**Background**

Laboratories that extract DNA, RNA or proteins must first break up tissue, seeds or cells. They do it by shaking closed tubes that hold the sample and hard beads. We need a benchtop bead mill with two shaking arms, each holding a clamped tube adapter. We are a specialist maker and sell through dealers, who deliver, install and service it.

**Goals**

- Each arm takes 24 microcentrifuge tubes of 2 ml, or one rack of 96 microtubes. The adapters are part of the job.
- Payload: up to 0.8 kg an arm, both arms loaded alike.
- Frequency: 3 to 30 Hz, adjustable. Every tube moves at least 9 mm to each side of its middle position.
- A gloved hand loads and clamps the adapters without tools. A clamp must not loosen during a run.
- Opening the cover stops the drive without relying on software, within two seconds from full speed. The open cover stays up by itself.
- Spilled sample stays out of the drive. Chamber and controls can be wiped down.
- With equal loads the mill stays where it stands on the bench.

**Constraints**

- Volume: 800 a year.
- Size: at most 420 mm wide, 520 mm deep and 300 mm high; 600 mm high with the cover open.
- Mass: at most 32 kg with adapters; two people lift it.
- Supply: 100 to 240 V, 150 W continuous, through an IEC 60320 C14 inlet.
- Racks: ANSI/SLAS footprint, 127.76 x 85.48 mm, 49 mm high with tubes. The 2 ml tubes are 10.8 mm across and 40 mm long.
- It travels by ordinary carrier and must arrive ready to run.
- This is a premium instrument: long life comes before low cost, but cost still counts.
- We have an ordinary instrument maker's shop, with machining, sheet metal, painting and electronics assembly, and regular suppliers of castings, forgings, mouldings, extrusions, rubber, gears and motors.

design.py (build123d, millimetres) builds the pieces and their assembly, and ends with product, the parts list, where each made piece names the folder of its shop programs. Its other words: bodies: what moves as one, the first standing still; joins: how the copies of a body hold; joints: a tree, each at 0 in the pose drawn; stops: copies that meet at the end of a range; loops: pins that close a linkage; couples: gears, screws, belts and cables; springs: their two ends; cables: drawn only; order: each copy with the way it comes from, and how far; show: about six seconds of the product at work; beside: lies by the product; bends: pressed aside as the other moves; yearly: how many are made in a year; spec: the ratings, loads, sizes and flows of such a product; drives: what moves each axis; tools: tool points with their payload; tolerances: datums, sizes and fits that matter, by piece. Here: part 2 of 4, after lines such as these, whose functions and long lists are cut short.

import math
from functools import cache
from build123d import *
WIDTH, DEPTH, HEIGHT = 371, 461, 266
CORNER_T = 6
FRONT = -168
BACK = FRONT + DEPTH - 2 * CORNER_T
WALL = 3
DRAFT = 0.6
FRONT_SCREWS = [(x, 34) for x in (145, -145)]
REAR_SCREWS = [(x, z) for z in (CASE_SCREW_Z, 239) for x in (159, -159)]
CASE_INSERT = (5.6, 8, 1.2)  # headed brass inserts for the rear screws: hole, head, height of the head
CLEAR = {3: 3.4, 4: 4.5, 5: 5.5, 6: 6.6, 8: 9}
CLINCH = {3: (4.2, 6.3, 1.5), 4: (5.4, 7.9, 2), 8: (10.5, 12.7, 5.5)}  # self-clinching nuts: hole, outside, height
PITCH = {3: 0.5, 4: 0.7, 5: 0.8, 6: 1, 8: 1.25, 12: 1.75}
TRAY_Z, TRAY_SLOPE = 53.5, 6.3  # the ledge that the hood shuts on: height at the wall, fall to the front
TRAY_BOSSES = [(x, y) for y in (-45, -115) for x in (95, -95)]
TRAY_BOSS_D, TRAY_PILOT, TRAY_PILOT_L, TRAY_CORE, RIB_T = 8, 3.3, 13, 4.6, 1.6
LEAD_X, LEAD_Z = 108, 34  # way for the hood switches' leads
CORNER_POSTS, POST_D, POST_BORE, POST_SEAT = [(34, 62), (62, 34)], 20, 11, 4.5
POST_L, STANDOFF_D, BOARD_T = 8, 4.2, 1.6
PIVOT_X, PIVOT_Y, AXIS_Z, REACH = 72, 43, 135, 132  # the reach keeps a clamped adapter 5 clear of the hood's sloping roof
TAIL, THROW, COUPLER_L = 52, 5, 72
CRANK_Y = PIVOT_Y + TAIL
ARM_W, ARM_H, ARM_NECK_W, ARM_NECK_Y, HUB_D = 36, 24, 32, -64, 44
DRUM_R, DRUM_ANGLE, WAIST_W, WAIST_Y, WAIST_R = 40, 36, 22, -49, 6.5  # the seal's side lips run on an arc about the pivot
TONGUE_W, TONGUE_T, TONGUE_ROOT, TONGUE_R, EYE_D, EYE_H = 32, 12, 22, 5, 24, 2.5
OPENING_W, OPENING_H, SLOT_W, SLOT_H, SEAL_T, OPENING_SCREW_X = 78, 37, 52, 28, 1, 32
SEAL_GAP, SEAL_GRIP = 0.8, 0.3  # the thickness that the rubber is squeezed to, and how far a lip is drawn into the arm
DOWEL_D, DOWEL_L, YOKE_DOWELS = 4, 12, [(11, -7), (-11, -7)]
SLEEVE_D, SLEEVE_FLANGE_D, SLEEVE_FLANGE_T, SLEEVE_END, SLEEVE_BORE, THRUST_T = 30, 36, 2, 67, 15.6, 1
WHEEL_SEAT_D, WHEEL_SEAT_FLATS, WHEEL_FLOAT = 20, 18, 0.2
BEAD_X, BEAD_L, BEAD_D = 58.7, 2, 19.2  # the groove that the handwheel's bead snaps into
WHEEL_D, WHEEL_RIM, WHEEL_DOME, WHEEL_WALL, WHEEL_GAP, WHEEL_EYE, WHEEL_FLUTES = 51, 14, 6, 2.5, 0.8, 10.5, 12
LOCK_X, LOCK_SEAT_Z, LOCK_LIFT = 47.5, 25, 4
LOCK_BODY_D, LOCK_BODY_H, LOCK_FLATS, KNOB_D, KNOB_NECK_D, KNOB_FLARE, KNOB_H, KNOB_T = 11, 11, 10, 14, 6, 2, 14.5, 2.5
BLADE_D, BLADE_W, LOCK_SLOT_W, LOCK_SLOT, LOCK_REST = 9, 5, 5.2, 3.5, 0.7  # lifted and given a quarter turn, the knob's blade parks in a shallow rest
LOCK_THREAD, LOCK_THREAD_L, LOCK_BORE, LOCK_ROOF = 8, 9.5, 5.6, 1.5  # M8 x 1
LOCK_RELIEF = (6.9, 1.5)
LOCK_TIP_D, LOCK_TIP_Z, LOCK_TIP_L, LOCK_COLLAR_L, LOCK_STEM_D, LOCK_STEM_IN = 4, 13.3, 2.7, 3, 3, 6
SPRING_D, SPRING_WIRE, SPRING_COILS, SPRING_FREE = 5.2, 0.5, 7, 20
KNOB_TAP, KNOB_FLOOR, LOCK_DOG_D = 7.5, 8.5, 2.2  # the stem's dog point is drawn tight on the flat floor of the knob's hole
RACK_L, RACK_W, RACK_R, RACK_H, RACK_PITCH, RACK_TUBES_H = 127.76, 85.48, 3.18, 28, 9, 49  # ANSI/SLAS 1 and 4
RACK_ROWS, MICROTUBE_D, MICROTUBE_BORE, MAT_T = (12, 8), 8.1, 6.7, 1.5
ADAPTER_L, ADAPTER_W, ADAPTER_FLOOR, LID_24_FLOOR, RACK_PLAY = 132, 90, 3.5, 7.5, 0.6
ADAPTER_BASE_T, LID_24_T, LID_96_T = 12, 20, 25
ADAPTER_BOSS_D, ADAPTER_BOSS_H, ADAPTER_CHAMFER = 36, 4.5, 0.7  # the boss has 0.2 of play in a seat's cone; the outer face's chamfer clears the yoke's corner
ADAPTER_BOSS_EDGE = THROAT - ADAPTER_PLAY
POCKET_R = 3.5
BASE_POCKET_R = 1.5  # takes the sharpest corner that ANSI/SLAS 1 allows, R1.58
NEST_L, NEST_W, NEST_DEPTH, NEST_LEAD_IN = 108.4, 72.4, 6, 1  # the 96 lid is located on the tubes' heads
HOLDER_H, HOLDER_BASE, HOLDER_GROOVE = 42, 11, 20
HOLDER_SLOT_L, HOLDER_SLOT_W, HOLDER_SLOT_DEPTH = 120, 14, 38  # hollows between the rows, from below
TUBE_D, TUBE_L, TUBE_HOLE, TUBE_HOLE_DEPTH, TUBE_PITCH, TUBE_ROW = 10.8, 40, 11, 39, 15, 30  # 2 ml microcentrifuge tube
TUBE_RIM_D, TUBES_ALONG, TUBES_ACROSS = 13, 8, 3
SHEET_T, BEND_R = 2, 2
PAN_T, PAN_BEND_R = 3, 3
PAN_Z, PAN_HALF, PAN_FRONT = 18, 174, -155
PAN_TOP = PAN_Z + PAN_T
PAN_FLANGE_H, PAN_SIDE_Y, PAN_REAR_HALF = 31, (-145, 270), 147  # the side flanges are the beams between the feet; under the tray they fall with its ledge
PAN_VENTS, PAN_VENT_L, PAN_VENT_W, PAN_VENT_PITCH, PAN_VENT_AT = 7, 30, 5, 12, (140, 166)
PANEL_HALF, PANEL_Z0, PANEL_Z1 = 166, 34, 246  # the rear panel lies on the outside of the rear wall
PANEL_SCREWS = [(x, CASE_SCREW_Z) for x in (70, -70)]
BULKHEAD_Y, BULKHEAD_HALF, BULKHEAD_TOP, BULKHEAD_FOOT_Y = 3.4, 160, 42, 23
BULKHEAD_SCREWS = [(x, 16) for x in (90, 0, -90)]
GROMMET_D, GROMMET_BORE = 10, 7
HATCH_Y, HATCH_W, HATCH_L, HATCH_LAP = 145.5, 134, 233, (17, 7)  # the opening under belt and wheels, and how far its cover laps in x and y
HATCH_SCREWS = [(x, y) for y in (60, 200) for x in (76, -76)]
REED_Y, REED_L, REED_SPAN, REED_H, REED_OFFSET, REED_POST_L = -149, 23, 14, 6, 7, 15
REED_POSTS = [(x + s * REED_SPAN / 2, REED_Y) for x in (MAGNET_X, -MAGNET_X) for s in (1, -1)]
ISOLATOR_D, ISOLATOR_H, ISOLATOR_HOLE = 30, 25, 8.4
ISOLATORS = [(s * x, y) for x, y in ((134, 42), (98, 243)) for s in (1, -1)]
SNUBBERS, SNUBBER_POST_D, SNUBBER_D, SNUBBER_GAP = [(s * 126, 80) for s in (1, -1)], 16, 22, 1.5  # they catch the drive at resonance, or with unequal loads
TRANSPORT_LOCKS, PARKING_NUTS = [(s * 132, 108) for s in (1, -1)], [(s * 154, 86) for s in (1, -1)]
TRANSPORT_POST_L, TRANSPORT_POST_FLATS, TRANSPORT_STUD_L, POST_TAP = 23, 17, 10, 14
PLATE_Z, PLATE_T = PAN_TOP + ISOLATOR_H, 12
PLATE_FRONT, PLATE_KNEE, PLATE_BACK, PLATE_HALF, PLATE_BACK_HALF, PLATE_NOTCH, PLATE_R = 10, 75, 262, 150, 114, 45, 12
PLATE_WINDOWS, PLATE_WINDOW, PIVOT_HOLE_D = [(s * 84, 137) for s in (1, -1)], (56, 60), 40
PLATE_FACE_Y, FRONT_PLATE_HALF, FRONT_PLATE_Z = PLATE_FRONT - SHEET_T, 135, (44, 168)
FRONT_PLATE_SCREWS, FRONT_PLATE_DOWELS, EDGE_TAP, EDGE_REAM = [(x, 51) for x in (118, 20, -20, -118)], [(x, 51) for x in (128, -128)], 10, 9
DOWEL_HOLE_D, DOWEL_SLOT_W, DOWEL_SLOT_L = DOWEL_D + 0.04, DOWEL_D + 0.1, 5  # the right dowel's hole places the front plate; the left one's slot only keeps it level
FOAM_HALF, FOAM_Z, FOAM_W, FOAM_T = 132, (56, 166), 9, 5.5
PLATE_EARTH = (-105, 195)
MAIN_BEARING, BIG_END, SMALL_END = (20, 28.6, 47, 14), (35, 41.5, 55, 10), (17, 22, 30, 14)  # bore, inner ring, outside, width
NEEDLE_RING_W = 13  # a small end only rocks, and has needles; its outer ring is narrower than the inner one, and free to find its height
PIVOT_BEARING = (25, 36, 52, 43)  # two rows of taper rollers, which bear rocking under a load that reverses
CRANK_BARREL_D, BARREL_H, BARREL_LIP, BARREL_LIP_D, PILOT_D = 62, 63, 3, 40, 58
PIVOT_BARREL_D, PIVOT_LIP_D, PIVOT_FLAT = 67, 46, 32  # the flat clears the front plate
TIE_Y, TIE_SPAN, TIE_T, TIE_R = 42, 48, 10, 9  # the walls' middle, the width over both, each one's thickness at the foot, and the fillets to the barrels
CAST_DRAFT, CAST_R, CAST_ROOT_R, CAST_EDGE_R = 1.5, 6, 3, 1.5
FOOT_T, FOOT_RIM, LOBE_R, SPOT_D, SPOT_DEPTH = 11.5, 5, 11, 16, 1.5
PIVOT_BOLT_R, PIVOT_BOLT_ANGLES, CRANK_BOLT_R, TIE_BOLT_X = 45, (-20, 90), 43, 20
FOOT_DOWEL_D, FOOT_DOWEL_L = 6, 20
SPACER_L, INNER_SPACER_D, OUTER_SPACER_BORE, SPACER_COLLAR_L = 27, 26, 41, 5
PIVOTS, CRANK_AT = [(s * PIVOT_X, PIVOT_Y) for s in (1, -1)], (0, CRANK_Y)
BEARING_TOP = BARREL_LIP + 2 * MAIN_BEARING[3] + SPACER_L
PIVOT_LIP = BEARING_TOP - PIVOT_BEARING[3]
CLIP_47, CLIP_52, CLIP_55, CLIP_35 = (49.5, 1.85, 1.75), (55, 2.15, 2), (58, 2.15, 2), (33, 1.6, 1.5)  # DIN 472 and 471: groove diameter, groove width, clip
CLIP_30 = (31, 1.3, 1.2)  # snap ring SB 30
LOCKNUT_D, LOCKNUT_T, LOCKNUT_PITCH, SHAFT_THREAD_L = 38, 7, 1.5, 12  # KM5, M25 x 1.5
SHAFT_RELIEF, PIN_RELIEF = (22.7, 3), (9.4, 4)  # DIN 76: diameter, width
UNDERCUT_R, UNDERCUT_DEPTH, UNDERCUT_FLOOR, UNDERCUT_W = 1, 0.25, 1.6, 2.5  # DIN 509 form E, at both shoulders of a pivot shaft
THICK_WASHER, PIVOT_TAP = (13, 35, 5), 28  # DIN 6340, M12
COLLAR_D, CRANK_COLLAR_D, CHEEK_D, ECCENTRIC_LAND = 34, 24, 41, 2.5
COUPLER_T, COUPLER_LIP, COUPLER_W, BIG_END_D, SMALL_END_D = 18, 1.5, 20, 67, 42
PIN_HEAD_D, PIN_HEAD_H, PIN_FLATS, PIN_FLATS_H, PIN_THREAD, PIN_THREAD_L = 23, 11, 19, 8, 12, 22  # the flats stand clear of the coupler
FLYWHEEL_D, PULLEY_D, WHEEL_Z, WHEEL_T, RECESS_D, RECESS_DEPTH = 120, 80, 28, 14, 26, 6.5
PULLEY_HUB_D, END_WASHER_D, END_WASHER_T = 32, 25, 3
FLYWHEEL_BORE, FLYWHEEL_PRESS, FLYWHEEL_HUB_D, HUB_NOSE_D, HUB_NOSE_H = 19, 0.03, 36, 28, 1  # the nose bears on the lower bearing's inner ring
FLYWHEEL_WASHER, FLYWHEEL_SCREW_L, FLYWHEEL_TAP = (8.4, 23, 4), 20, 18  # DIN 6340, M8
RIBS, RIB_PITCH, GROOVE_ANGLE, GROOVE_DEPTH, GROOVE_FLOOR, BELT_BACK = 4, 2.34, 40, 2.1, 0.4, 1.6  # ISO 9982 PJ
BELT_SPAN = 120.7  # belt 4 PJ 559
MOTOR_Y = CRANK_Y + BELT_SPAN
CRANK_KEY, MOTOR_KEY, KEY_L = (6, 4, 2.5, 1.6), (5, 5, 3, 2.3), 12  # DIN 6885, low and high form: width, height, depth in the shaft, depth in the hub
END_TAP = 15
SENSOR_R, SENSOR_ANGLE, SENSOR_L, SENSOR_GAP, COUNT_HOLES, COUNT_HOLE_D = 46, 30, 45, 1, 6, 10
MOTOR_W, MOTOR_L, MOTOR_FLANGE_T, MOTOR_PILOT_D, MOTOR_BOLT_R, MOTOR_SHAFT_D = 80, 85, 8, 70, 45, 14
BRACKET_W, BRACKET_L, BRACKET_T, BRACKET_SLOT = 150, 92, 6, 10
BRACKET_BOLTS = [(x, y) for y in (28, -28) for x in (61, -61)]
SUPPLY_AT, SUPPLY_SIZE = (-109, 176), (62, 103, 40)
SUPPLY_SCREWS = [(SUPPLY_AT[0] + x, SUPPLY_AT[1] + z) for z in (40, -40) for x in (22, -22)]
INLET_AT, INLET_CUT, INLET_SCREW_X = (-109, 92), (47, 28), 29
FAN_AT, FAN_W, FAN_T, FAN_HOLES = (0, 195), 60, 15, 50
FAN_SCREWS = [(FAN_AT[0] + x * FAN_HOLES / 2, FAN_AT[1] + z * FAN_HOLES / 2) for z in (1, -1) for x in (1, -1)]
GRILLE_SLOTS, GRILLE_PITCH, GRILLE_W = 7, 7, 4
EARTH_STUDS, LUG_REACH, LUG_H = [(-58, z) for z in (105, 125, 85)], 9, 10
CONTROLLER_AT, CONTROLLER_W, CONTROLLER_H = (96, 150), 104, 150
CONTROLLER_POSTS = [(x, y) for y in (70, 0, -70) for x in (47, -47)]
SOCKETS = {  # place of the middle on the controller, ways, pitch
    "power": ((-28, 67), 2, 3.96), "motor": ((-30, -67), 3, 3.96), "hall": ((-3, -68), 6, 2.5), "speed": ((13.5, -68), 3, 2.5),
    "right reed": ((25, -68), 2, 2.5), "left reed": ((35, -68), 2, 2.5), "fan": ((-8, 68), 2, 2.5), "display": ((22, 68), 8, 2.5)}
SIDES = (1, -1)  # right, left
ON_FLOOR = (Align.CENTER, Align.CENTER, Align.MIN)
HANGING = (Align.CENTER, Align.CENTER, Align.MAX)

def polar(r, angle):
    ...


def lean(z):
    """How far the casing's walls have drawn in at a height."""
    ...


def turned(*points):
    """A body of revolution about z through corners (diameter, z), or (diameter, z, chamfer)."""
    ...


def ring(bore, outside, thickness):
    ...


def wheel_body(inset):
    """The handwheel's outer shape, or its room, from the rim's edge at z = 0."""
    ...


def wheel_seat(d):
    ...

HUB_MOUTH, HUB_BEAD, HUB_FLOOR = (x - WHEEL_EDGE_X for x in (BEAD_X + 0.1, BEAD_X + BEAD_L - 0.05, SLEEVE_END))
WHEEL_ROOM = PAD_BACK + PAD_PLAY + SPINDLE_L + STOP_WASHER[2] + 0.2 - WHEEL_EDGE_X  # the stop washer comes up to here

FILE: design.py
def make_handwheel(milled=True):
    """Four flats carry the torque; a bead at the hub's mouth snaps into the sleeve's groove."""
    hub_r, bore_r, top = WHEEL_SEAT_D / 2 + 2, WHEEL_SEAT_FLATS / 2 - 0.2, WHEEL_D / 2
    with BuildPart() as room:
        add(wheel_body(WHEEL_WALL))
        with Locations((0, 0, HUB_MOUTH)):
            Cone(hub_r, hub_r + 0.4, top, align=ON_FLOOR, mode=Mode.SUBTRACT)
        with BuildSketch(Plane.XY.offset(top)):
            for angle in (0, 90):
                Rectangle(WHEEL_D, RIB_T + 0.3, rotation=angle)
        extrude(amount=HUB_BEAD - top, taper=DRAFT, mode=Mode.SUBTRACT)
    with BuildPart() as wheel:
        add(wheel_body(0))
        with PolarLocations(WHEEL_D / 2 + 39.6, WHEEL_FLUTES, start_angle=15):
            Cone(40, 40.8, WHEEL_RIM + 3, align=ON_FLOOR, mode=Mode.SUBTRACT)
        add(room.part, mode=Mode.SUBTRACT)
        Cone(bore_r, bore_r - 0.3, WHEEL_ROOM - 2, align=ON_FLOOR, mode=Mode.SUBTRACT)
        Cylinder(SLEEVE_BORE / 2, WHEEL_ROOM, align=ON_FLOOR, mode=Mode.SUBTRACT)
        Hole(WHEEL_EYE / 2)
        if milled:
            extrude(wheel_seat(BEAD_D + 0.05), amount=HUB_FLOOR, mode=Mode.SUBTRACT)
            extrude(Plane.XY.offset(HUB_BEAD) * wheel_seat(WHEEL_SEAT_D), amount=HUB_FLOOR - HUB_BEAD, mode=Mode.SUBTRACT)
    return wheel.part


LOCK_TOP = LOCK_SEAT_Z + LOCK_BODY_H
KNOB_Z = LOCK_TOP - LOCK_SLOT
LOCK_ROOF_Z = KNOB_Z - LOCK_ROOF
LOCK_COLLAR_Z = LOCK_TIP_Z + LOCK_TIP_L + LOCK_COLLAR_L
LOCK_PARKED = LOCK_SLOT - LOCK_REST
SPRING_FITTED = LOCK_ROOF_Z - LOCK_COLLAR_Z


def make_lock_bush():
    """z of the lock's bush and pin is measured from the clamp's axis."""
    foot, eye, (relief, run_out) = LOCK_SEAT_Z - LOCK_THREAD_L, LOCK_STEM_D + 0.2, LOCK_RELIEF
    with BuildPart() as bush:
        add(turned((LOCK_BORE, foot), (LOCK_THREAD, foot, 0.6), (LOCK_THREAD, LOCK_SEAT_Z - run_out), (relief, LOCK_SEAT_Z - run_out), (relief, LOCK_SEAT_Z),
                   (LOCK_BODY_D, LOCK_SEAT_Z), (LOCK_BODY_D, LOCK_TOP, 0.4), (eye, LOCK_TOP), (eye, LOCK_ROOF_Z), (LOCK_BORE, LOCK_ROOF_Z)))
        with Locations(*[(0, s * (LOCK_FLATS / 2 + 1), LOCK_TOP) for s in SIDES]):
            Box(LOCK_BODY_D, 2, LOCK_BODY_H / 2, align=HANGING, mode=Mode.SUBTRACT)
        with Locations((0, 0, LOCK_TOP)):
            Box(2 * LOCK_BODY_D, LOCK_SLOT_W, LOCK_SLOT, align=HANGING, mode=Mode.SUBTRACT)
            Box(LOCK_SLOT_W, 2 * LOCK_BODY_D, LOCK_REST, align=HANGING, mode=Mode.SUBTRACT)
    return bush.part


def make_lock_pin():
    collar, stop, end, top = LOCK_BORE - 0.1, LOCK_ROOF_Z - LOCK_LIFT, KNOB_Z + LOCK_STEM_IN, KNOB_Z + KNOB_FLOOR
    return turned((0, LOCK_TIP_Z), (LOCK_TIP_D, LOCK_TIP_Z, 0.2), (LOCK_TIP_D, LOCK_TIP_Z + LOCK_TIP_L), (collar, LOCK_TIP_Z + LOCK_TIP_L), (collar, LOCK_COLLAR_Z),
                  (LOCK_TIP_D, LOCK_COLLAR_Z), (LOCK_TIP_D, stop), (LOCK_STEM_D, stop), (LOCK_STEM_D, end - 0.4), (LOCK_DOG_D, end), (LOCK_DOG_D, top, 0.2), (0, top))


def make_lock_knob():
    head, flats = KNOB_H - KNOB_T, LOCK_SLOT + 0.5
    with BuildPart() as knob:
        add(turned((0, 0), (BLADE_D, 0, 0.2), (BLADE_D, LOCK_SLOT), (KNOB_NECK_D, LOCK_SLOT), (KNOB_NECK_D, head - KNOB_FLARE), (KNOB_NECK_D + 2 * KNOB_FLARE, head),
                   (KNOB_D, head, 0.4), (KNOB_D, KNOB_H, 0.8), (0, KNOB_H)))
        with Locations(*[(0, s * (BLADE_W + BLADE_D) / 2) for s in SIDES]):
            Box(BLADE_D, BLADE_D, flats, align=ON_FLOOR, mode=Mode.SUBTRACT)
        Cylinder(LOCK_STEM_D / 2, KNOB_TAP, align=ON_FLOOR, mode=Mode.SUBTRACT)
        Cylinder((LOCK_STEM_D - PITCH[3]) / 2, KNOB_FLOOR, align=ON_FLOOR, mode=Mode.SUBTRACT)
    return knob.part


def make_lock_spring():
    return ring(SPRING_D - 2 * SPRING_WIRE, SPRING_D, SPRING_FITTED)


def opening_outline(width, height):
    with BuildSketch() as outline:
        RectangleRounded(OPENING_W, OPENING_H, 2)
        RectangleRounded(width, height, 0.5, mode=Mode.SUBTRACT)
    return outline.sketch


OPENING_SCREWS = [(s * OPENING_SCREW_X, 0) for s in SIDES]
SEAL_SLOT = (round(2 * math.sqrt((DRUM_R - SEAL_GRIP) ** 2 - (PIVOT_Y - PLATE_FACE_Y) ** 2)), ARM_H - 2 * SEAL_GRIP)  # its greased lips wipe the rocker's drum all round
WIDE_WASHER = (3.2, 9, SEAL_GAP)


def make_opening_plate():
    with BuildPart() as plate:
        extrude(opening_outline(SLOT_W, SLOT_H), amount=SHEET_T)
        with Locations(*OPENING_SCREWS):
            Hole(3 / 2)
    return plate.part


def make_splash_seal():
    with BuildPart() as seal:
        extrude(opening_outline(*SEAL_SLOT), amount=SEAL_T)
        with Locations(*OPENING_SCREWS):
            Hole(WIDE_WASHER[1] / 2 + 0.2)
    return seal.part


# ---- Adapters
ADAPTER_BOSS_Y = ADAPTER_W / 2 - ADAPTER_BOSS_EDGE
POCKET = (RACK_L + RACK_PLAY, RACK_W + RACK_PLAY)


def adapter_plate(thickness, floor, radius=POCKET_R):
    """z = 0 is the outer face; the boss lies below it, the pocket opens upward."""
    with BuildPart() as plate:
        with BuildSketch():
            RectangleRounded(ADAPTER_L, ADAPTER_W, 1.5)
        extrude(amount=thickness)
        chamfer(plate.faces().sort_by(Axis.Z)[0].edges(), ADAPTER_CHAMFER)
        with BuildSketch(Plane.XY.offset(floor)):
            RectangleRounded(*POCKET, radius)
        extrude(amount=thickness, mode=Mode.SUBTRACT)
        with Locations((0, ADAPTER_BOSS_Y)):
            Cylinder(ADAPTER_BOSS_D / 2, ADAPTER_BOSS_H, align=HANGING)
        chamfer(plate.faces().sort_by(Axis.Z)[0].edges(), ADAPTER_CHAMFER)
    return plate.part


def make_adapter_base():
    return adapter_plate(ADAPTER_BASE_T, ADAPTER_FLOOR, BASE_POCKET_R)


def make_adapter_lid_24():
    return adapter_plate(LID_24_T, LID_24_FLOOR)


def make_adapter_lid_96():
    step = ADAPTER_FLOOR + NEST_DEPTH
    with BuildPart() as lid:
        add(adapter_plate(LID_96_T, step))
        with BuildSketch(Plane.XY.offset(ADAPTER_FLOOR)):
            RectangleRounded(NEST_L, NEST_W, POCKET_R)
        extrude(amount=NEST_DEPTH, mode=Mode.SUBTRACT)
        ledge = min(lid.faces().filter_by(Plane.XY), key=lambda face: abs(face.center().Z - step))
        chamfer(ledge.inner_wires()[0].edges(), NEST_LEAD_IN)
    return lid.part


def make_tube_holder():
    with BuildPart() as holder:
        with BuildSketch():
            RectangleRounded(RACK_L, RACK_W, POCKET_R)
        extrude(amount=HOLDER_H)
        with Locations((0, 0, HOLDER_H)):
            with GridLocations(TUBE_PITCH, TUBE_ROW, TUBES_ALONG, TUBES_ACROSS):
                Hole(TUBE_HOLE / 2, TUBE_HOLE_DEPTH)
        with Locations(*[(0, s * (TUBE_ROW + 10), HOLDER_BASE) for s in SIDES]):
            Box(ADAPTER_L, 20, HOLDER_GROOVE, align=ON_FLOOR, mode=Mode.SUBTRACT)
        with BuildSketch():
            with GridLocations(0, TUBE_ROW, 1, TUBES_ACROSS - 1):
                SlotOverall(HOLDER_SLOT_L, HOLDER_SLOT_W)
        extrude(amount=HOLDER_SLOT_DEPTH, mode=Mode.SUBTRACT)
    return holder.part


def make_microtube_rack():
    with BuildPart() as rack:
        with BuildSketch():
            RectangleRounded(RACK_L, RACK_W, RACK_R)
        extrude(amount=RACK_H - 3)
        with BuildSketch(Plane.XY.offset(RACK_H - 3)):
            RectangleRounded(RACK_L - 5, RACK_W - 5, 2)
        extrude(amount=3)
        with BuildSketch(Plane.XY.offset(2)):
            RectangleRounded(RACK_L - 8, RACK_W - 8, 2)
        extrude(amount=RACK_H - 4, mode=Mode.SUBTRACT)
        with BuildSketch(Plane.XY.offset(RACK_H)):
            with GridLocations(RACK_PITCH, RACK_PITCH, *RACK_ROWS):
                Circle(MICROTUBE_D / 2 + 0.1)
        extrude(amount=-3, mode=Mode.SUBTRACT)
    return rack.part


TUBE_FIELD = [(n - 1) * RACK_PITCH for n in RACK_ROWS]


def make_microtubes():
    """96 tubes of 1.2 ml; their twelve strips are drawn as one piece"""
    length = RACK_TUBES_H - 2
    tube = turned((0, 0), (3, 0), (MICROTUBE_D, 8), (MICROTUBE_D, length), (MICROTUBE_BORE, length), (MICROTUBE_BORE, 8.5), (0, 1))
    with BuildPart() as tubes:
        with BuildSketch(Plane.XY.offset(length - 5)):
            Rectangle(*TUBE_FIELD)
            with GridLocations(RACK_PITCH, RACK_PITCH, *RACK_ROWS):
                Circle(3.7, mode=Mode.SUBTRACT)
        extrude(amount=0.6)
        with GridLocations(RACK_PITCH, RACK_PITCH, *RACK_ROWS):
            add(tube)
    return tubes.part


def make_sealing_mat():
    """It shuts the 96 tubes under the lid; z = 0 lies on their mouths"""
    with BuildPart() as mat:
        with BuildSketch():
            RectangleRounded(*[size + MICROTUBE_D for size in TUBE_FIELD], MICROTUBE_D / 2)
        extrude(amount=MAT_T)
        with GridLocations(RACK_PITCH, RACK_PITCH, *RACK_ROWS):
            Cylinder(MICROTUBE_BORE / 2, 3, align=HANGING)
    return mat.part


def sample_tube(cap_place):
    """A 2 ml tube, its mouth at z = 0 and its tip above."""
    with BuildPart() as tube:
        add(turned((9, 0), (TUBE_RIM_D, 0), (TUBE_RIM_D, 1.2), (TUBE_D, 1.2), (TUBE_D, TUBE_L - 4), (3, TUBE_L), (0, TUBE_L), (0, TUBE_L - 1), (9, TUBE_L - 5)))
        add(cap_place * turned((0, -1.2), (TUBE_RIM_D, -1.2), (TUBE_RIM_D, 0), (9, 0), (9, 3.5), (7.4, 3.5), (7.4, 0), (0, 0)))
    return tube.part


def make_shut_tube():
    with BuildPart() as tube:
        add(sample_tube(Pos()))
        with Locations((TUBE_RIM_D / 2, 0, 0)):
            Box(3.5, 4, 2.4)
    return tube.part


def make_open_tube():
    with BuildPart() as tube:
        add(sample_tube(Pos(17, 0, 1.2) * Rot(0, 180, 0)))
        with Locations((8.5, 0, 1.2)):
            Box(6, 4, 0.8)
    return tube.part


# ---- Chassis
FRONT_CORNERS = [Pos(WIDTH / 2, FRONT - CORNER_T) * Rot(0, 0, 90), Pos(-WIDTH / 2, FRONT - CORNER_T)]
REAR_CORNERS = [Pos(WIDTH / 2, BACK + CORNER_T) * Rot(0, 0, 180), Pos(-WIDTH / 2, BACK + CORNER_T) * Rot(0, 0, -90)]
CORNER_SCREWS = [tuple((place * Pos(*post)).position)[:2] for place in FRONT_CORNERS + REAR_CORNERS for post in CORNER_POSTS]
PAN_BACK = BACK - lean(PAN_Z + PAN_FLANGE_H)
PAN_VENT_PLACES = [(s * PAN_VENT_AT[0], PAN_VENT_AT[1] + (k - PAN_VENTS // 2) * PAN_VENT_PITCH) for s in SIDES for k in range(PAN_VENTS)]
PAN_CLEAR_HOLES = [(at, ISOLATOR_HOLE) for at in ISOLATORS + SNUBBERS] + [(at, CLEAR[8]) for at in TRANSPORT_LOCKS] + [(at, CLEAR[4]) for at in TRAY_BOSSES + BULKHEAD_SCREWS]
PAN_PRESS_HOLES = [(at, CLINCH[4][0]) for at in CORNER_SCREWS + HATCH_SCREWS] + [(at, CLINCH[8][0]) for at in PARKING_NUTS] + [(at, STANDOFF_D) for at in REED_POSTS]
BEND_OUT, PAN_BEND_OUT = BEND_R + SHEET_T, PAN_BEND_R + PAN_T


def flange(height, length, thickness=SHEET_T, radius=BEND_R):
    """A bend and the leg above it. The flat ends at the origin, the leg's inner face lies at x = radius, and it runs along y."""
    out = radius + thickness
    with BuildPart() as leg:
        with BuildSketch(Plane.XZ):
            with Locations((0, out)):
                Circle(out)
                Circle(radius, mode=Mode.SUBTRACT)
            Rectangle(out, out, align=Align.MIN, mode=Mode.INTERSECT)
            with Locations((radius, out)):
                Rectangle(thickness, height - out, align=Align.MIN)
        extrude(amount=length / 2, both=True)
    return leg.part

def pan_floor():
    """Beside the rear flange it ends short, so that the housing can stand forward."""
    with BuildSketch() as floor:
        with Locations((0, PAN_FRONT)):
            Rectangle(2 * (PAN_HALF - PAN_BEND_OUT), PAN_SIDE_Y[1] - PAN_FRONT, align=(Align.CENTER, Align.MIN))
        fillet(floor.vertices().group_by(Axis.Y)[0], 8)
        Rectangle(2 * PAN_REAR_HALF, PAN_BACK - PAN_BEND_OUT, align=(Align.CENTER, Align.MIN))
        with Locations(*PAN_VENT_PLACES):
            SlotOverall(PAN_VENT_L, PAN_VENT_W, mode=Mode.SUBTRACT)
        with Locations((0, HATCH_Y)):
            RectangleRounded(HATCH_W, HATCH_L, 10, mode=Mode.SUBTRACT)
        for at, d in PAN_CLEAR_HOLES:
            with Locations(at):
                Circle(d / 2, mode=Mode.SUBTRACT)
    return floor.sketch


def make_base_pan():
    with BuildPart() as pan:
        extrude(pan_floor(), amount=PAN_T)
        for side in SIDES:
            add(Pos(side * (PAN_HALF - PAN_BEND_OUT), sum(PAN_SIDE_Y) / 2) * Rot(0, 0, 90 - side * 90) * flange(PAN_FLANGE_H, PAN_SIDE_Y[1] - PAN_SIDE_Y[0], PAN_T, PAN_BEND_R))
        split(bisect_by=Plane.XY.offset(PAN_FLANGE_H).rotated((TRAY_SLOPE, 0, 0)), keep=Keep.BOTTOM)
        add(Pos(0, PAN_BACK - PAN_BEND_OUT) * Rot(0, 0, 90) * flange(PAN_FLANGE_H, 2 * PAN_REAR_HALF, PAN_T, PAN_BEND_R))
        for at, d in PAN_PRESS_HOLES:
            with Locations(at):
                Hole(d / 2)
        with Locations(*[facing_front(x, PAN_BACK, z - PAN_Z) for x, z in PANEL_SCREWS]):
            Cylinder(CLINCH[4][0] / 2, PAN_T, align=ON_FLOOR, mode=Mode.SUBTRACT)
    return pan.part


def hatch_outline():
    with BuildSketch() as outline:
        with Locations((0, HATCH_Y)):
            RectangleRounded(HATCH_W + 2 * HATCH_LAP[0], HATCH_L + 2 * HATCH_LAP[1], 8)
        with Locations(*HATCH_SCREWS):
            Circle(CLEAR[4] / 2, mode=Mode.SUBTRACT)
    return outline.sketch


def make_belt_cover():
    with BuildPart() as cover:
        extrude(hatch_outline(), amount=SHEET_T)
    return cover.part


def bulkhead_face():
    """In x and z of the machine, from the end of the bend up."""
    with BuildSketch() as face:
        with Locations((0, BULKHEAD_TOP)):
            Rectangle(2 * BULKHEAD_HALF, BULKHEAD_TOP - PAN_TOP - BEND_OUT, align=(Align.CENTER, Align.MAX))
        with Locations((LEAD_X, LEAD_Z)):
            Circle(GROMMET_D / 2, mode=Mode.SUBTRACT)
    return face.sketch


def make_bulkhead():
    """It stands on the pan below the front plate, and the housing is screwed to it."""
    with BuildPart() as bulkhead:
        extrude(Plane.XZ.offset(-BULKHEAD_Y) * bulkhead_face(), amount=SHEET_T, dir=(0, 1, 0))
        add(Plane((0, BULKHEAD_Y, PAN_TOP + BEND_OUT), x_dir=(0, 0, -1), z_dir=(0, 1, 0)) * flange(BULKHEAD_FOOT_Y - BULKHEAD_Y, 2 * BULKHEAD_HALF))
        with Locations(*[(x, y, PAN_TOP) for x, y in BULKHEAD_SCREWS], *[facing_front(x, BULKHEAD_Y + SHEET_T, z) for x, z in FRONT_SCREWS]):
            Cylinder(CLINCH[4][0] / 2, SHEET_T, align=ON_FLOOR, mode=Mode.SUBTRACT)
    return bulkhead.part


def front_plate_outline():
    low, high = FRONT_PLATE_Z
    with BuildSketch() as outline:
        with Locations((0, (low + high) / 2)):
            RectangleRounded(2 * FRONT_PLATE_HALF, high - low, 3)
        with Locations(*[(s * PIVOT_X, AXIS_Z) for s in SIDES]):
            RectangleRounded(SLOT_W, SLOT_H, 1, mode=Mode.SUBTRACT)
            with Locations(*OPENING_SCREWS):
                Circle(CLEAR[3] / 2, mode=Mode.SUBTRACT)
        with Locations(*FRONT_PLATE_SCREWS):
            Circle(CLEAR[4] / 2, mode=Mode.SUBTRACT)
    return outline.sketch


def make_front_plate():
    """x and y are the machine's x and z; z = 0 lies on the drive plate's edge."""
    hole_at, slot_at = FRONT_PLATE_DOWELS
    with BuildPart() as plate:
        extrude(front_plate_outline(), amount=SHEET_T)
        with Locations(hole_at):
            Hole(DOWEL_HOLE_D / 2)
        with BuildSketch():
            with Locations(slot_at):
                SlotOverall(DOWEL_SLOT_L, DOWEL_SLOT_W)
        extrude(amount=SHEET_T, mode=Mode.SUBTRACT)
    return plate.part


def make_front_gasket():
    """Soft EPDM foam, which neither pushes the drive aside nor passes on its shaking. The wall leans, and squeezes it by 16 % at its foot and 37 % at the top."""
    low, high = FOAM_Z
    with BuildPart() as gasket:
        with BuildSketch():
            with Locations((0, (low + high) / 2)):
                RectangleRounded(2 * FOAM_HALF, high - low, 5)
                RectangleRounded(2 * (FOAM_HALF - FOAM_W), high - low - 2 * FOAM_W, 2, mode=Mode.SUBTRACT)
        extrude(amount=FOAM_T)
    return gasket.part


INLET_SCREWS = [(INLET_AT[0] + s * INLET_SCREW_X, INLET_AT[1]) for s in SIDES]
PANEL_STANDOFFS = [(CONTROLLER_AT[0] + x, CONTROLLER_AT[1] + z) for x, z in CONTROLLER_POSTS]
PANEL_PRESS_HOLES = {STANDOFF_D: INLET_SCREWS + PANEL_STANDOFFS, 4: EARTH_STUDS, 3: FAN_SCREWS}


def panel_outline():
    with BuildSketch() as outline:
        with Locations((0, (PANEL_Z0 + PANEL_Z1) / 2)):
            RectangleRounded(2 * PANEL_HALF, PANEL_Z1 - PANEL_Z0, 3)
        with Locations(INLET_AT):
            RectangleRounded(*INLET_CUT, 1, mode=Mode.SUBTRACT)
        for k in range(GRILLE_SLOTS):
            up = (k - GRILLE_SLOTS // 2) * GRILLE_PITCH
            with Locations((FAN_AT[0], FAN_AT[1] + up)):
                SlotOverall(2 * math.sqrt((FAN_W / 2 - 2) ** 2 - up ** 2), GRILLE_W, mode=Mode.SUBTRACT)
        with Locations(*SUPPLY_SCREWS):
            Circle(CLEAR[3] / 2, mode=Mode.SUBTRACT)
        with Locations(*REAR_SCREWS, *PANEL_SCREWS):
            Circle(CLEAR[4] / 2, mode=Mode.SUBTRACT)
    return outline.sketch


def make_rear_panel():
    """x and y are the machine's x and z; z = 0 is the outside."""
    with BuildPart() as panel:
        extrude(panel_outline(), amount=SHEET_T)
        for d, places in PANEL_PRESS_HOLES.items():
            with Locations(*places):
                Hole(d / 2)
    return panel.part


def make_controller_board():
    with BuildPart() as board:
        with BuildSketch():
            Rectangle(CONTROLLER_W, CONTROLLER_H)
            with Locations(*CONTROLLER_POSTS):
                Circle(1.6, mode=Mode.SUBTRACT)
            for place, ways, pitch in (SOCKETS["power"], SOCKETS["motor"]):
                with Locations(place), GridLocations(pitch, 0, ways, 1):
                    Circle(1.7 / 2, mode=Mode.SUBTRACT)
        extrude(amount=BOARD_T)
    return board.part


# ---- Drive
PIVOT_BOLTS = [(s * (PIVOT_X + x), PIVOT_Y + y) for s in SIDES for x, y in (polar(PIVOT_BOLT_R, a) for a in PIVOT_BOLT_ANGLES)]
FOOT_BOLTS, FOOT_DOWEL = [*PIVOT_BOLTS, (0, CRANK_Y + CRANK_BOLT_R), *[(s * TIE_BOLT_X, TIE_Y) for s in SIDES]], (0, TIE_Y)
PLATE_BRACKET_BOLTS = [(x, MOTOR_Y + y) for x, y in BRACKET_BOLTS]
SENSOR_AT = (polar(SENSOR_R, SENSOR_ANGLE)[0], CRANK_Y + polar(SENSOR_R, SENSOR_ANGLE)[1])
MOTOR_BOLTS = [polar(MOTOR_BOLT_R, a) for a in (45, 135, 225, 315)]
MOTOR_Z = PLATE_Z + PLATE_T + BRACKET_T
SHAFT_END_Z = WHEEL_Z + RECESS_DEPTH + 0.5
MOTOR_SHOULDER_Z = PLATE_Z + BARREL_LIP
BELT_Z = WHEEL_Z + WHEEL_T / 2
HUB_Z0, HUB_Z1 = AXIS_Z - ARM_H / 2 - PLATE_Z, AXIS_Z + ARM_H / 2 - PLATE_Z  # shafts and housings are measured from the plate's underside
EYE_Z = TONGUE_T / 2 + EYE_H
COUPLER_MID = SMALL_END[3] / 2  # both bearings of a coupler have their middles so far beyond the rocker's eye
BIG_END_Z = EYE_Z + COUPLER_MID - BIG_END[3] / 2
ECCENTRIC_END = BIG_END_Z + BIG_END[3] + CLIP_35[1] + ECCENTRIC_LAND
CRANK_MID = AXIS_Z - PLATE_Z
SEAT_K5, SEAT_M6, SEAT_N6 = 0.01, 0.01, 0.02  # how tight the bearings sit: on a shaft, round the ball bearings, and round rollers and needles
FLYWHEEL_SEAT_D, FLYWHEEL_SEAT_END = FLYWHEEL_BORE + FLYWHEEL_PRESS, BARREL_LIP + 0.5  # the seat ends inside the bearing, so that the hub clamps the ring and not the step


def plate_outline():
    with BuildSketch() as outline:
        right = [(PLATE_HALF, PLATE_FRONT), (PLATE_HALF, PLATE_KNEE), (PLATE_BACK_HALF, PLATE_BACK)]
        Polygon(*right, *[(-x, y) for x, y in reversed(right)], align=None)
        with Locations((0, MOTOR_Y + 50)):
            SlotCenterToCenter(100, 2 * PLATE_NOTCH, rotation=90, mode=Mode.SUBTRACT)
        fillet([v for v in outline.vertices() if abs(v.X) > 2 * PLATE_NOTCH], PLATE_R)
        with Locations(*SNUBBERS):
            Circle(SNUBBER_D / 2 + SNUBBER_GAP, mode=Mode.SUBTRACT)
        with Locations(*PIVOTS):
            Circle(PIVOT_HOLE_D / 2, mode=Mode.SUBTRACT)
        with Locations(*PLATE_WINDOWS):
            RectangleRounded(*PLATE_WINDOW, PLATE_R, mode=Mode.SUBTRACT)
    return outline.sketch


def make_drive_plate():
    with BuildPart() as plate:
        extrude(plate_outline(), amount=PLATE_T)
        for d, places in ((PILOT_D, [CRANK_AT]), (FOOT_DOWEL_D, [FOOT_DOWEL]), (ISOLATOR_HOLE, ISOLATORS), (8, FOOT_BOLTS + TRANSPORT_LOCKS + [SENSOR_AT]), (6, PLATE_BRACKET_BOLTS), (4, [PLATE_EARTH])):
            with Locations(*places):
                Hole(d / 2)
        chamfer([e for e in plate.faces().sort_by(Axis.Z)[-1].edges().filter_by(GeomType.CIRCLE) if abs(e.radius - PILOT_D / 2) < 0.01], 0.5)
        for d, depth, places in ((4, EDGE_TAP, FRONT_PLATE_SCREWS), (4 - PITCH[4], EDGE_TAP + 2, FRONT_PLATE_SCREWS), (DOWEL_D, EDGE_REAM, FRONT_PLATE_DOWELS)):
            with Locations(*[facing_front(x, PLATE_FRONT, z - PLATE_Z) for x, z in places]):
                Hole(d / 2, depth)
    return plate.part


def foot_outline():
    with BuildSketch() as outline:
        with Locations((0, PIVOT_Y)):
            SlotCenterToCenter(2 * PIVOT_X, PIVOT_BARREL_D + 2 * FOOT_RIM)
        with Locations(CRANK_AT):
            Circle(CRANK_BARREL_D / 2 + FOOT_RIM)
        for barrel, bolt in zip([PIVOTS[0], PIVOTS[0], PIVOTS[1], PIVOTS[1], CRANK_AT], FOOT_BOLTS):
            SlotCenterPoint((Vector(barrel) + Vector(bolt)) / 2, bolt, 2 * LOBE_R)
        offset(amount=CAST_R)  # out and back rounds the inside corners
        offset(amount=-CAST_R)
    return outline.sketch


def barrel_plan():
    """The three barrels and the walls between them, where they stand on the foot."""
    with BuildSketch() as plan:
        with Locations((0, TIE_Y)):
            Rectangle(2 * PIVOT_X, TIE_SPAN)
        with Locations(*PIVOTS):
            Circle(PIVOT_BARREL_D / 2)
        with Locations(CRANK_AT):
            Circle(CRANK_BARREL_D / 2)
        fillet([v for v in plan.vertices() if abs(abs(v.Y - TIE_Y) - TIE_SPAN / 2) < 0.01], TIE_R)
    return plan.sketch


def tie_pocket():
    with BuildSketch() as pocket:
        with Locations((0, TIE_Y)):
            Rectangle(2 * PIVOT_X, TIE_SPAN - 2 * TIE_T)
        with Locations(*PIVOTS):
            Circle(PIVOT_BARREL_D / 2, mode=Mode.SUBTRACT)
        fillet(pocket.vertices(), CAST_R)
    return pocket.sketch


def bearing_casting(stock=0):
    """Foot, barrels and walls as they are cast, with stock above and below."""
    shoulder = PLATE_T + FOOT_T
    with BuildPart() as casting:
        extrude(Plane.XY.offset(PLATE_T - stock) * foot_outline(), amount=FOOT_T + stock, taper=CAST_DRAFT)
        fillet(casting.faces().sort_by(Axis.Z)[-1].edges(), CAST_EDGE_R)
        extrude(Plane.XY.offset(shoulder) * barrel_plan(), amount=BARREL_H + stock - shoulder, taper=CAST_DRAFT)
        extrude(Plane.XY.offset(shoulder) * tie_pocket(), amount=BARREL_H, taper=-CAST_DRAFT, mode=Mode.SUBTRACT)
        floor, rim = casting.faces().filter_by(Plane.XY).group_by(Axis.Z)[1].sort_by(SortBy.AREA)
        fillet([*floor.edges(), *rim.inner_wires()[0].edges()], CAST_ROOT_R)
    return casting.part


HOUSING_SEATS = [([CRANK_AT], MAIN_BEARING[2] - SEAT_M6, BARREL_LIP_D, BARREL_LIP, CLIP_47), (PIVOTS, PIVOT_BEARING[2] - SEAT_N6, PIVOT_LIP_D, PIVOT_LIP, CLIP_52)]


@cache
def make_bearing_housing():
    """A pilot under the crank and a dowel place it on the drive plate. The bearings lie between a lip and a circlip."""
    with BuildPart() as housing:
        add(bearing_casting())
        split(bisect_by=Plane.XZ.offset(PIVOT_FLAT - PIVOT_Y), keep=Keep.BOTTOM)
        with Locations(CRANK_AT):
            add(turned((0, 0), (PILOT_D - 0.04, 0, 0.8), (PILOT_D - 0.04, PLATE_T), (0, PLATE_T)))
        for places, bore, lip_d, lip, (groove, width, _) in HOUSING_SEATS:
            with Locations(*places):
                add(turned((0, 0), (lip_d, 0), (lip_d, lip), (bore, lip), (bore, BEARING_TOP), (groove, BEARING_TOP), (groove, BEARING_TOP + width), (bore, BEARING_TOP + width),
                           (bore, BARREL_H - 0.8), (bore + 1.6, BARREL_H), (0, BARREL_H)), mode=Mode.SUBTRACT)
        with Locations(*[(x, y, PLATE_T + FOOT_T) for x, y in FOOT_BOLTS]):
            CounterBoreHole(CLEAR[8] / 2, SPOT_D / 2, SPOT_DEPTH)
        with Locations(FOOT_DOWEL):
            Hole(FOOT_DOWEL_D / 2 + 0.01)
    return housing.part


def make_outer_spacer():
    bore, outside = OUTER_SPACER_BORE, MAIN_BEARING[2] - 0.1
    return turned((bore, 0, 0.3), (outside, 0, 0.3), (outside, SPACER_L, 0.3), (bore, SPACER_L, 0.3))


def make_inner_spacer():
    """Its collar centres it in the outer spacer until the shaft is in. Both are equally long: the crank's bearings turn, and need no preload."""
    bore, collar, low, high = MAIN_BEARING[0] + 0.1, OUTER_SPACER_BORE - 0.6, (SPACER_L - SPACER_COLLAR_L) / 2, (SPACER_L + SPACER_COLLAR_L) / 2
    return turned((bore, 0, 0.8), (INNER_SPACER_D, 0, 0.3), (INNER_SPACER_D, low), (collar, low, 0.5), (collar, high, 0.5), (INNER_SPACER_D, high),
                  (INNER_SPACER_D, SPACER_L, 0.3), (bore, SPACER_L, 0.8))


PIVOT_SHAFT_Z = (PIVOT_LIP + 0.5, HUB_Z1 - SHAFT_RELIEF[1] + SHAFT_THREAD_L)
PIVOT_SEAT_D, HUB_SEAT_D = PIVOT_BEARING[0] + SEAT_K5, PIVOT_BEARING[0] + 0.02


def make_pivot_shaft():
    """From bar that is bought hardened and tempered to 1000 MPa. A screw from below clamps the bearing, and a locknut the rocker."""
    d, (z0, z1), (relief, run_out) = PIVOT_BEARING[0], PIVOT_SHAFT_Z, SHAFT_RELIEF
    high, root = z1 - SHAFT_THREAD_L, d - 2 * UNDERCUT_DEPTH
    with BuildPart() as shaft:
        add(turned((0, z0), (PIVOT_SEAT_D, z0, 0.8), (PIVOT_SEAT_D, BEARING_TOP - UNDERCUT_W), (root, BEARING_TOP - UNDERCUT_FLOOR), (root, BEARING_TOP), (COLLAR_D, BEARING_TOP, 0.3),
                   (COLLAR_D, HUB_Z0, 0.3), (root, HUB_Z0), (root, HUB_Z0 + UNDERCUT_FLOOR), (HUB_SEAT_D, HUB_Z0 + UNDERCUT_W), (HUB_SEAT_D, high),
                   (relief, high), (relief, high + run_out), (d, high + run_out), (d, z1, 1), (0, z1)))
        fillet([e for e in shaft.edges().filter_by(GeomType.CIRCLE) if abs(e.radius - root / 2) < 0.001 and round(e.arc_center.Z, 3) in (BEARING_TOP, HUB_Z0)], UNDERCUT_R)
        with Locations(Pos(0, 0, z0) * FLIP):
            Hole(12 / 2, PIVOT_TAP)
            Hole(10.2 / 2, PIVOT_TAP + 4)
    return shaft.part


def eccentric_seat():
    """One eccentric with its cheek and circlip groove, from the middle between the two."""
    d, top, (groove, width, _) = BIG_END[0] + SEAT_K5, BIG_END_Z + BIG_END[3], CLIP_35
    return turned((0, 0), (CHEEK_D, 0), (CHEEK_D, BIG_END_Z), (d, BIG_END_Z), (d, top), (groove, top), (groove, top + width), (d, top + width), (d, ECCENTRIC_END, 0.4), (0, ECCENTRIC_END))


def make_eccentric_shaft():
    d, z0, (key, _, depth, _) = MAIN_BEARING[0] + SEAT_K5, SHAFT_END_Z - PLATE_Z, CRANK_KEY
    with BuildPart() as shaft:
        add(turned((0, z0), (FLYWHEEL_SEAT_D, z0, 0.6), (FLYWHEEL_SEAT_D, FLYWHEEL_SEAT_END), (d, FLYWHEEL_SEAT_END + 1), (d, BEARING_TOP), (CRANK_COLLAR_D, BEARING_TOP),
                   (CRANK_COLLAR_D, CRANK_MID - ECCENTRIC_END), (0, CRANK_MID - ECCENTRIC_END)))
        with Locations(Pos(THROW, 0, CRANK_MID), Pos(-THROW, 0, CRANK_MID) * FLIP):
            add(eccentric_seat())
        with BuildSketch(Plane.YZ.offset(FLYWHEEL_BORE / 2 - depth)):
            with Locations((0, z0)):
                SlotOverall(2 * (KEY_L - 0.4), key, rotation=90)
        extrude(amount=depth, mode=Mode.SUBTRACT)
        with Locations(Pos(0, 0, z0) * FLIP):
            Hole(8 / 2, FLYWHEEL_TAP)
            Hole(6.8 / 2, FLYWHEEL_TAP + 3)
    return shaft.part


def coupler_outline():
    with BuildSketch() as outline:
        Circle(BIG_END_D / 2)
        with Locations((COUPLER_L, 0)):
            Circle(SMALL_END_D / 2)
        Rectangle(COUPLER_L, COUPLER_W, align=(Align.MIN, Align.CENTER))
        fillet([v for v in outline.vertices() if abs(v.Y) > 1], 8)
    return outline.sketch


# The big end's two fits take 0.016 of its clearance; C4 has 0.028 to 0.046.
COUPLER_EYES = [(0, BIG_END[2] - SEAT_M6, BIG_END[3], CLIP_55), (COUPLER_L, SMALL_END[2] - SEAT_N6, NEEDLE_RING_W, CLIP_30)]


def make_coupler():
    """The big end stands on the origin, the small end on +x; z = 0 is the side with the bearings' shoulders. It is steel like the bearings, which so stay tight when warm."""
    with BuildPart() as coupler:
        extrude(coupler_outline(), amount=COUPLER_T)
        for x, bore, width, (groove, groove_w, _) in COUPLER_EYES:
            lip, top = (COUPLER_LIP + COUPLER_MID + s * width / 2 for s in (-1, 1))
            with Locations((x, 0)):
                add(turned((0, 0), (bore - 4, 0), (bore - 4, lip), (bore, lip), (bore, top), (groove, top), (groove, top + groove_w), (bore, top + groove_w),
                           (bore, COUPLER_T - 0.4), (bore + 0.8, COUPLER_T), (0, COUPLER_T)), mode=Mode.SUBTRACT)
    return coupler.part


PIN_L = SMALL_END[3] + 2 * EYE_Z - 0.5


def make_coupler_pin():
    """z = 0 is the underside of its head; M12 at its tip."""
    d, tip, (relief, run_out) = SMALL_END[0] - 0.01, -PIN_L - PIN_THREAD_L, PIN_RELIEF
    with BuildPart() as pin:
        add(turned((0, tip), (PIN_THREAD, tip, 1), (PIN_THREAD, -PIN_L - run_out), (relief, -PIN_L - run_out), (relief, -PIN_L), (d, -PIN_L, 0.4), (d, 0),
                   (PIN_HEAD_D, 0), (PIN_HEAD_D, PIN_HEAD_H, 0.5), (0, PIN_HEAD_H)))
        with Locations(*[(0, s * (PIN_FLATS / 2 + 2), PIN_HEAD_H) for s in SIDES]):
            Box(PIN_HEAD_D, 4, PIN_FLATS_H, align=HANGING, mode=Mode.SUBTRACT)
    return pin.part


def rib_corners(depth):
    """Corners (depth below the pulley's rim, height from the belt's middle) of the four ribs, from below."""
    half = lambda at: GROOVE_FLOOR / 2 + (GROOVE_DEPTH - at) * math.tan(math.radians(GROOVE_ANGLE / 2))
    middles = [(k - (RIBS - 1) / 2) * RIB_PITCH for k in range(RIBS)]
    return [corner for z in middles for corner in ((0, z - half(0)), (depth, z - half(depth)), (depth, z + half(depth)), (0, z + half(0)))]


HUB_TOP = MOTOR_SHOULDER_Z - WHEEL_Z


def belt_wheel(d, hub, bore, key):
    with BuildPart() as wheel:
        grooves = [(d - 2 * depth, WHEEL_T / 2 + z) for depth, z in rib_corners(GROOVE_DEPTH)]
        add(turned((RECESS_D, 0), (d, 0, 0.5), *grooves, (d, WHEEL_T, 0.5), (hub, WHEEL_T), (hub, HUB_TOP, 0.3), (bore, HUB_TOP, 0.5), (bore, RECESS_DEPTH), (RECESS_D, RECESS_DEPTH)))
        with Locations((0, 0, RECESS_DEPTH)):
            Box(bore / 2 + key[3], key[0], HUB_TOP, align=(Align.MIN, Align.CENTER, Align.MIN), mode=Mode.SUBTRACT)
    return wheel.part


def make_flywheel():
    with BuildPart() as wheel:
        add(belt_wheel(FLYWHEEL_D, FLYWHEEL_HUB_D, FLYWHEEL_BORE, CRANK_KEY))
        with Locations((0, 0, HUB_TOP - HUB_NOSE_H)):
            add(ring(HUB_NOSE_D, FLYWHEEL_D, HUB_NOSE_H), mode=Mode.SUBTRACT)
        with PolarLocations(SENSOR_R, COUNT_HOLES):
            Hole(COUNT_HOLE_D / 2)
    return wheel.part


def make_motor_pulley():
    return belt_wheel(PULLEY_D, PULLEY_HUB_D, MOTOR_SHAFT_D, MOTOR_KEY)


def make_end_washer():
    return ring(CLEAR[6], END_WASHER_D, END_WASHER_T)


def bracket_outline():
    with BuildSketch() as outline:
        RectangleRounded(BRACKET_W, BRACKET_L, 8)
        with Locations(*BRACKET_BOLTS):
            SlotCenterToCenter(BRACKET_SLOT, CLEAR[6], rotation=90, mode=Mode.SUBTRACT)
        Circle(MOTOR_PILOT_D / 2 + 0.2, mode=Mode.SUBTRACT)
    return outline.sketch


def make_motor_bracket():
    with BuildPart() as bracket:
        extrude(bracket_outline(), amount=BRACKET_T)
        with Locations(*MOTOR_BOLTS):
            Hole(5 / 2)
    return bracket.part


# ---- Bought parts
def make_belt():
    """About the flywheel's axis, in the belt's middle plane."""
    width, slant = RIBS * RIB_PITCH, math.degrees(math.asin((FLYWHEEL_D - PULLEY_D) / 2 / BELT_SPAN))
    corners = [(0, -width / 2), *[(-depth, z) for depth, z in rib_corners(GROOVE_DEPTH - 0.3)], (0, width / 2), (BELT_BACK, width / 2), (BELT_BACK, -width / 2)]
    run = BELT_SPAN * math.cos(math.radians(slant))
    with BuildSketch(Plane.XZ) as section:
        Polygon(*corners, align=None)
    big = Rot(0, 0, 180 - slant) * Pos(FLYWHEEL_D / 2, 0) * section.sketch
    small = Pos(0, BELT_SPAN) * Rot(0, 0, slant) * Pos(PULLEY_D / 2, 0) * section.sketch
    with BuildPart() as belt:
        revolve(big, Axis.Z, 180 + 2 * slant)
        revolve(small, Axis((0, BELT_SPAN, 0), (0, 0, 1)), 180 - 2 * slant)
        extrude(big, run, dir=polar(1, 90 - slant))
        extrude(small, run, dir=polar(1, slant - 90))
    return belt.part


def inner_ring(sizes):
    """A bearing's balls or needles and its seals are drawn as part of its outer ring"""
    return ring(sizes[0], sizes[1], sizes[3])


def make_pivot_inner_ring():
    """The radii of its bore clear the shaft's undercut; they are drawn as chamfers"""
    bore, outside, _, width = PIVOT_BEARING
    return turned((bore, 0, UNDERCUT_R), (outside, 0), (outside, width), (bore, width, UNDERCUT_R))


def outer_ring(sizes, width=None):
    return ring(sizes[1] + 0.04, sizes[2], width or sizes[3])


def circlip(bore, outside, thickness):
    with BuildPart() as clip:
        add(ring(bore, outside, thickness))
        Box(outside, 4, thickness, align=(Align.MIN, Align.CENTER, Align.MIN), mode=Mode.SUBTRACT)
    return clip.part


def make_locknut():
    with BuildPart() as nut:
        add(turned((PIVOT_BEARING[0], 0), (LOCKNUT_D - 6, 0), (LOCKNUT_D, 1.7), (LOCKNUT_D, LOCKNUT_T), (PIVOT_BEARING[0], LOCKNUT_T)))
        with PolarLocations(LOCKNUT_D / 2, 4):
            Box(4, 5, LOCKNUT_T, align=ON_FLOOR, mode=Mode.SUBTRACT)
    return nut.part


def feather_key(width, height):
    """Its underside on x = 0, its lower end at z = 0."""
    with BuildPart() as key:
        with BuildSketch(Plane.YZ):
            with Locations((0, KEY_L / 2)):
                SlotOverall(KEY_L, width, rotation=90)
        extrude(amount=height)
    return key.part


MOTOR_GLANDS = (74, 60)


def make_motor_stator():
    """Its flange stands on z = 0."""
    with BuildPart() as motor:
        with BuildSketch():
            RectangleRounded(MOTOR_W, MOTOR_W, 6)
            with Locations(*MOTOR_BOLTS):
                Circle(CLEAR[5] / 2, mode=Mode.SUBTRACT)
        extrude(amount=MOTOR_FLANGE_T)
        add(turned((0, -3), (MOTOR_PILOT_D, -3, 0.5), (MOTOR_PILOT_D, 0), (MOTOR_W - 2, 0), (MOTOR_W - 2, MOTOR_L, 3), (0, MOTOR_L)))
        with Locations(*[(MOTOR_W / 2, 0, z) for z in MOTOR_GLANDS]):
            Cylinder(5, 10, rotation=(0, 90, 0))
        add(turned((0, -3), (17.1, -3), (17.1, 12), (44, 12), (44, 66), (17.1, 66), (17.1, 76.1), (0, 76.1)), mode=Mode.SUBTRACT)
    return motor.part


def make_motor_rotor():
    end, shoulder, (key, _, depth, _) = SHAFT_END_Z - MOTOR_Z, MOTOR_SHOULDER_Z - MOTOR_Z, MOTOR_KEY
    with BuildPart() as rotor:
        add(turned((0, end), (MOTOR_SHAFT_D - 0.01, end, 0.5), (MOTOR_SHAFT_D - 0.01, shoulder), (17, shoulder), (17, 12.1), (43, 12.1), (43, 65.9), (17, 65.9), (17, 76), (0, 76)))
        with BuildSketch(Plane.YZ.offset(MOTOR_SHAFT_D / 2 - depth)):
            with Locations((0, end)):
                SlotOverall(2 * (KEY_L - 0.4), key, rotation=90)
        extrude(amount=depth, mode=Mode.SUBTRACT)
        with Locations(Pos(0, 0, end) * FLIP):
            Hole(6 / 2, END_TAP + 1)
    return rotor.part


def make_isolator():
    return turned((0, 11), (8, 11), (8, 0), (ISOLATOR_D, 0), (ISOLATOR_D, 2), (ISOLATOR_D - 3, ISOLATOR_H / 2), (ISOLATOR_D, ISOLATOR_H - 2), (ISOLATOR_D, ISOLATOR_H),
                  (8, ISOLATOR_H), (8, ISOLATOR_H - 11), (0, ISOLATOR_H - 11))


SNUBBER_H = ISOLATOR_H + PLATE_T + 3


def make_snubber_post():
    return turned((0, POST_TAP), (8, POST_TAP), (8, 0), (SNUBBER_POST_D, 0), (SNUBBER_POST_D, SNUBBER_H, 1), (0, SNUBBER_H))

def make_transport_post():
    """It hangs below z = 0, and its stud stands above."""
    with BuildPart() as post:
        with BuildSketch():
            RegularPolygon(TRANSPORT_POST_FLATS / 2, 6, major_radius=False)
        extrude(amount=-TRANSPORT_POST_L)
        add(stud(8, TRANSPORT_STUD_L))
        with Locations(Pos(0, 0, -TRANSPORT_POST_L) * FLIP):
            Hole(8 / 2, POST_TAP)
    return post.part


def make_case_insert():
    """Its head lies on z = 0, and its knurled body below."""
    hole, head, height = CASE_INSERT
    return turned((4, 0.1 - WALL), (hole + 0.08, 0.1 - WALL, 0.3), (hole + 0.08, 0), (head, 0), (head, height), (4, height))


def make_speed_sensor():
    return turned((0, 0), (8, 0, 0.4), (8, SENSOR_L - 5), (6, SENSOR_L - 5), (6, SENSOR_L), (0, SENSOR_L))


def make_reed_switch():
    """Its flange stands on z = 0; the reed lies along x, in front of the flange."""
    with BuildPart() as switch:
        Box(REED_L, 2 * REED_OFFSET - REED_H, REED_H / 2, align=ON_FLOOR)
        with Locations((0, -REED_OFFSET)):
            Box(REED_L, REED_H, REED_H, align=ON_FLOOR)
        with GridLocations(REED_SPAN, 0, 2, 1):
            Hole(3.2 / 2)
    return switch.part


TERMINAL_H, TERMINAL_IN, TERMINAL_PITCH = 10, 8, 12


def make_supply():
    width, height, depth = SUPPLY_SIZE
    with BuildPart() as supply:
        Box(width, height, depth, align=ON_FLOOR)
        with Locations(*[(0, s * (height / 2 - TERMINAL_IN), depth) for s in SIDES]):
            Box(3 * TERMINAL_PITCH, 10, TERMINAL_H, align=ON_FLOOR)
        with Locations((0, 0, depth)):
            with GridLocations(0, 8, 1, 7):
                Box(width - 16, 3, 1, align=HANGING, mode=Mode.SUBTRACT)
        with Locations(*[(x - SUPPLY_AT[0], z - SUPPLY_AT[1]) for x, z in SUPPLY_SCREWS]):
            Cylinder(3 / 2, 6, align=ON_FLOOR, mode=Mode.SUBTRACT)
    return supply.part


INLET_L, INLET_FLANGE_T, TAB_L = 45, 3, 7


def make_inlet():
    """IEC 60320 C14 with switch, fuse drawer and filter; its flange lies below z = 0."""
    with BuildPart() as inlet:
        Box(INLET_CUT[0] - 0.8, INLET_CUT[1] - 0.8, INLET_L, align=ON_FLOOR)
        with BuildSketch():
            RectangleRounded(2 * INLET_SCREW_X + 9, INLET_CUT[1] + 4, 3)
            with Locations(*[(s * INLET_SCREW_X, 0) for s in SIDES]):
                Circle(CLEAR[3] / 2, mode=Mode.SUBTRACT)
        extrude(amount=-INLET_FLANGE_T)
        with Locations((-13, 0, -INLET_FLANGE_T)):
            Box(16.5, 24.5, 17, align=ON_FLOOR, mode=Mode.SUBTRACT)
            with Locations((2, 7, 3), (2, -7, 3), (-2, 0, 1)):
                Box(4, 2, 16, align=ON_FLOOR)
        with Locations((16, 0, -INLET_FLANGE_T)):
            Box(9, 15, 2, align=HANGING)
        with Locations((3, 0, -INLET_FLANGE_T)):
            Box(9, 24, 0.6, align=HANGING)
        with Locations(*[(k * TERMINAL_PITCH, 0, INLET_L) for k in (-1, 0, 1)]):
            Box(6.3, 0.8, TAB_L, align=ON_FLOOR)
    return inlet.part


def make_fan():
    with BuildPart() as fan:
        with BuildSketch():
            RectangleRounded(FAN_W, FAN_W, 4)
            Circle(FAN_W / 2 - 1.5, mode=Mode.SUBTRACT)
            Circle(13)
            with GridLocations(FAN_HOLES, FAN_HOLES, 2, 2):
                Circle(CLEAR[3] / 2, mode=Mode.SUBTRACT)
        extrude(amount=FAN_T)
        for angle in (0, 90):
            Box(FAN_W - 1, 3, 2, rotation=(0, 0, angle), align=ON_FLOOR)
        with Locations((0, 0, 8.5)):
            with PolarLocations(19, 7):
                Box(16, 13, 1, rotation=(40, 0, 0))
    return fan.part


def plug_height(pitch):
    return 16 if pitch > 3 else 10


def plug(ways, pitch):
    """A keyed header and the plug that latches in it, drawn as one"""
    with BuildPart() as header:
        Box(ways * pitch + 2.4, 2.3 * pitch, 0.7 * plug_height(pitch), align=ON_FLOOR)
        Box(ways * pitch + 0.6, 1.7 * pitch, plug_height(pitch), align=ON_FLOOR)
    return header.part


def make_earth_lug():
    with BuildPart() as lug:
        with BuildSketch():
            Circle(4.3)
            Rectangle(LUG_REACH, 4, align=(Align.MAX, Align.CENTER))
            Circle(4.3 / 2, mode=Mode.SUBTRACT)
        extrude(amount=0.8)
        with Locations((-LUG_REACH, 0)):
            Cylinder(2.2, LUG_H, align=ON_FLOOR)
    return lug.part


def make_grommet():
    return turned((GROMMET_BORE, -1.5), (GROMMET_D + 3, -1.5), (GROMMET_D + 3, 0), (GROMMET_D, 0), (GROMMET_D, SHEET_T), (GROMMET_D + 3, SHEET_T), (GROMMET_D + 3, SHEET_T + 1.5), (GROMMET_BORE, SHEET_T + 1.5))
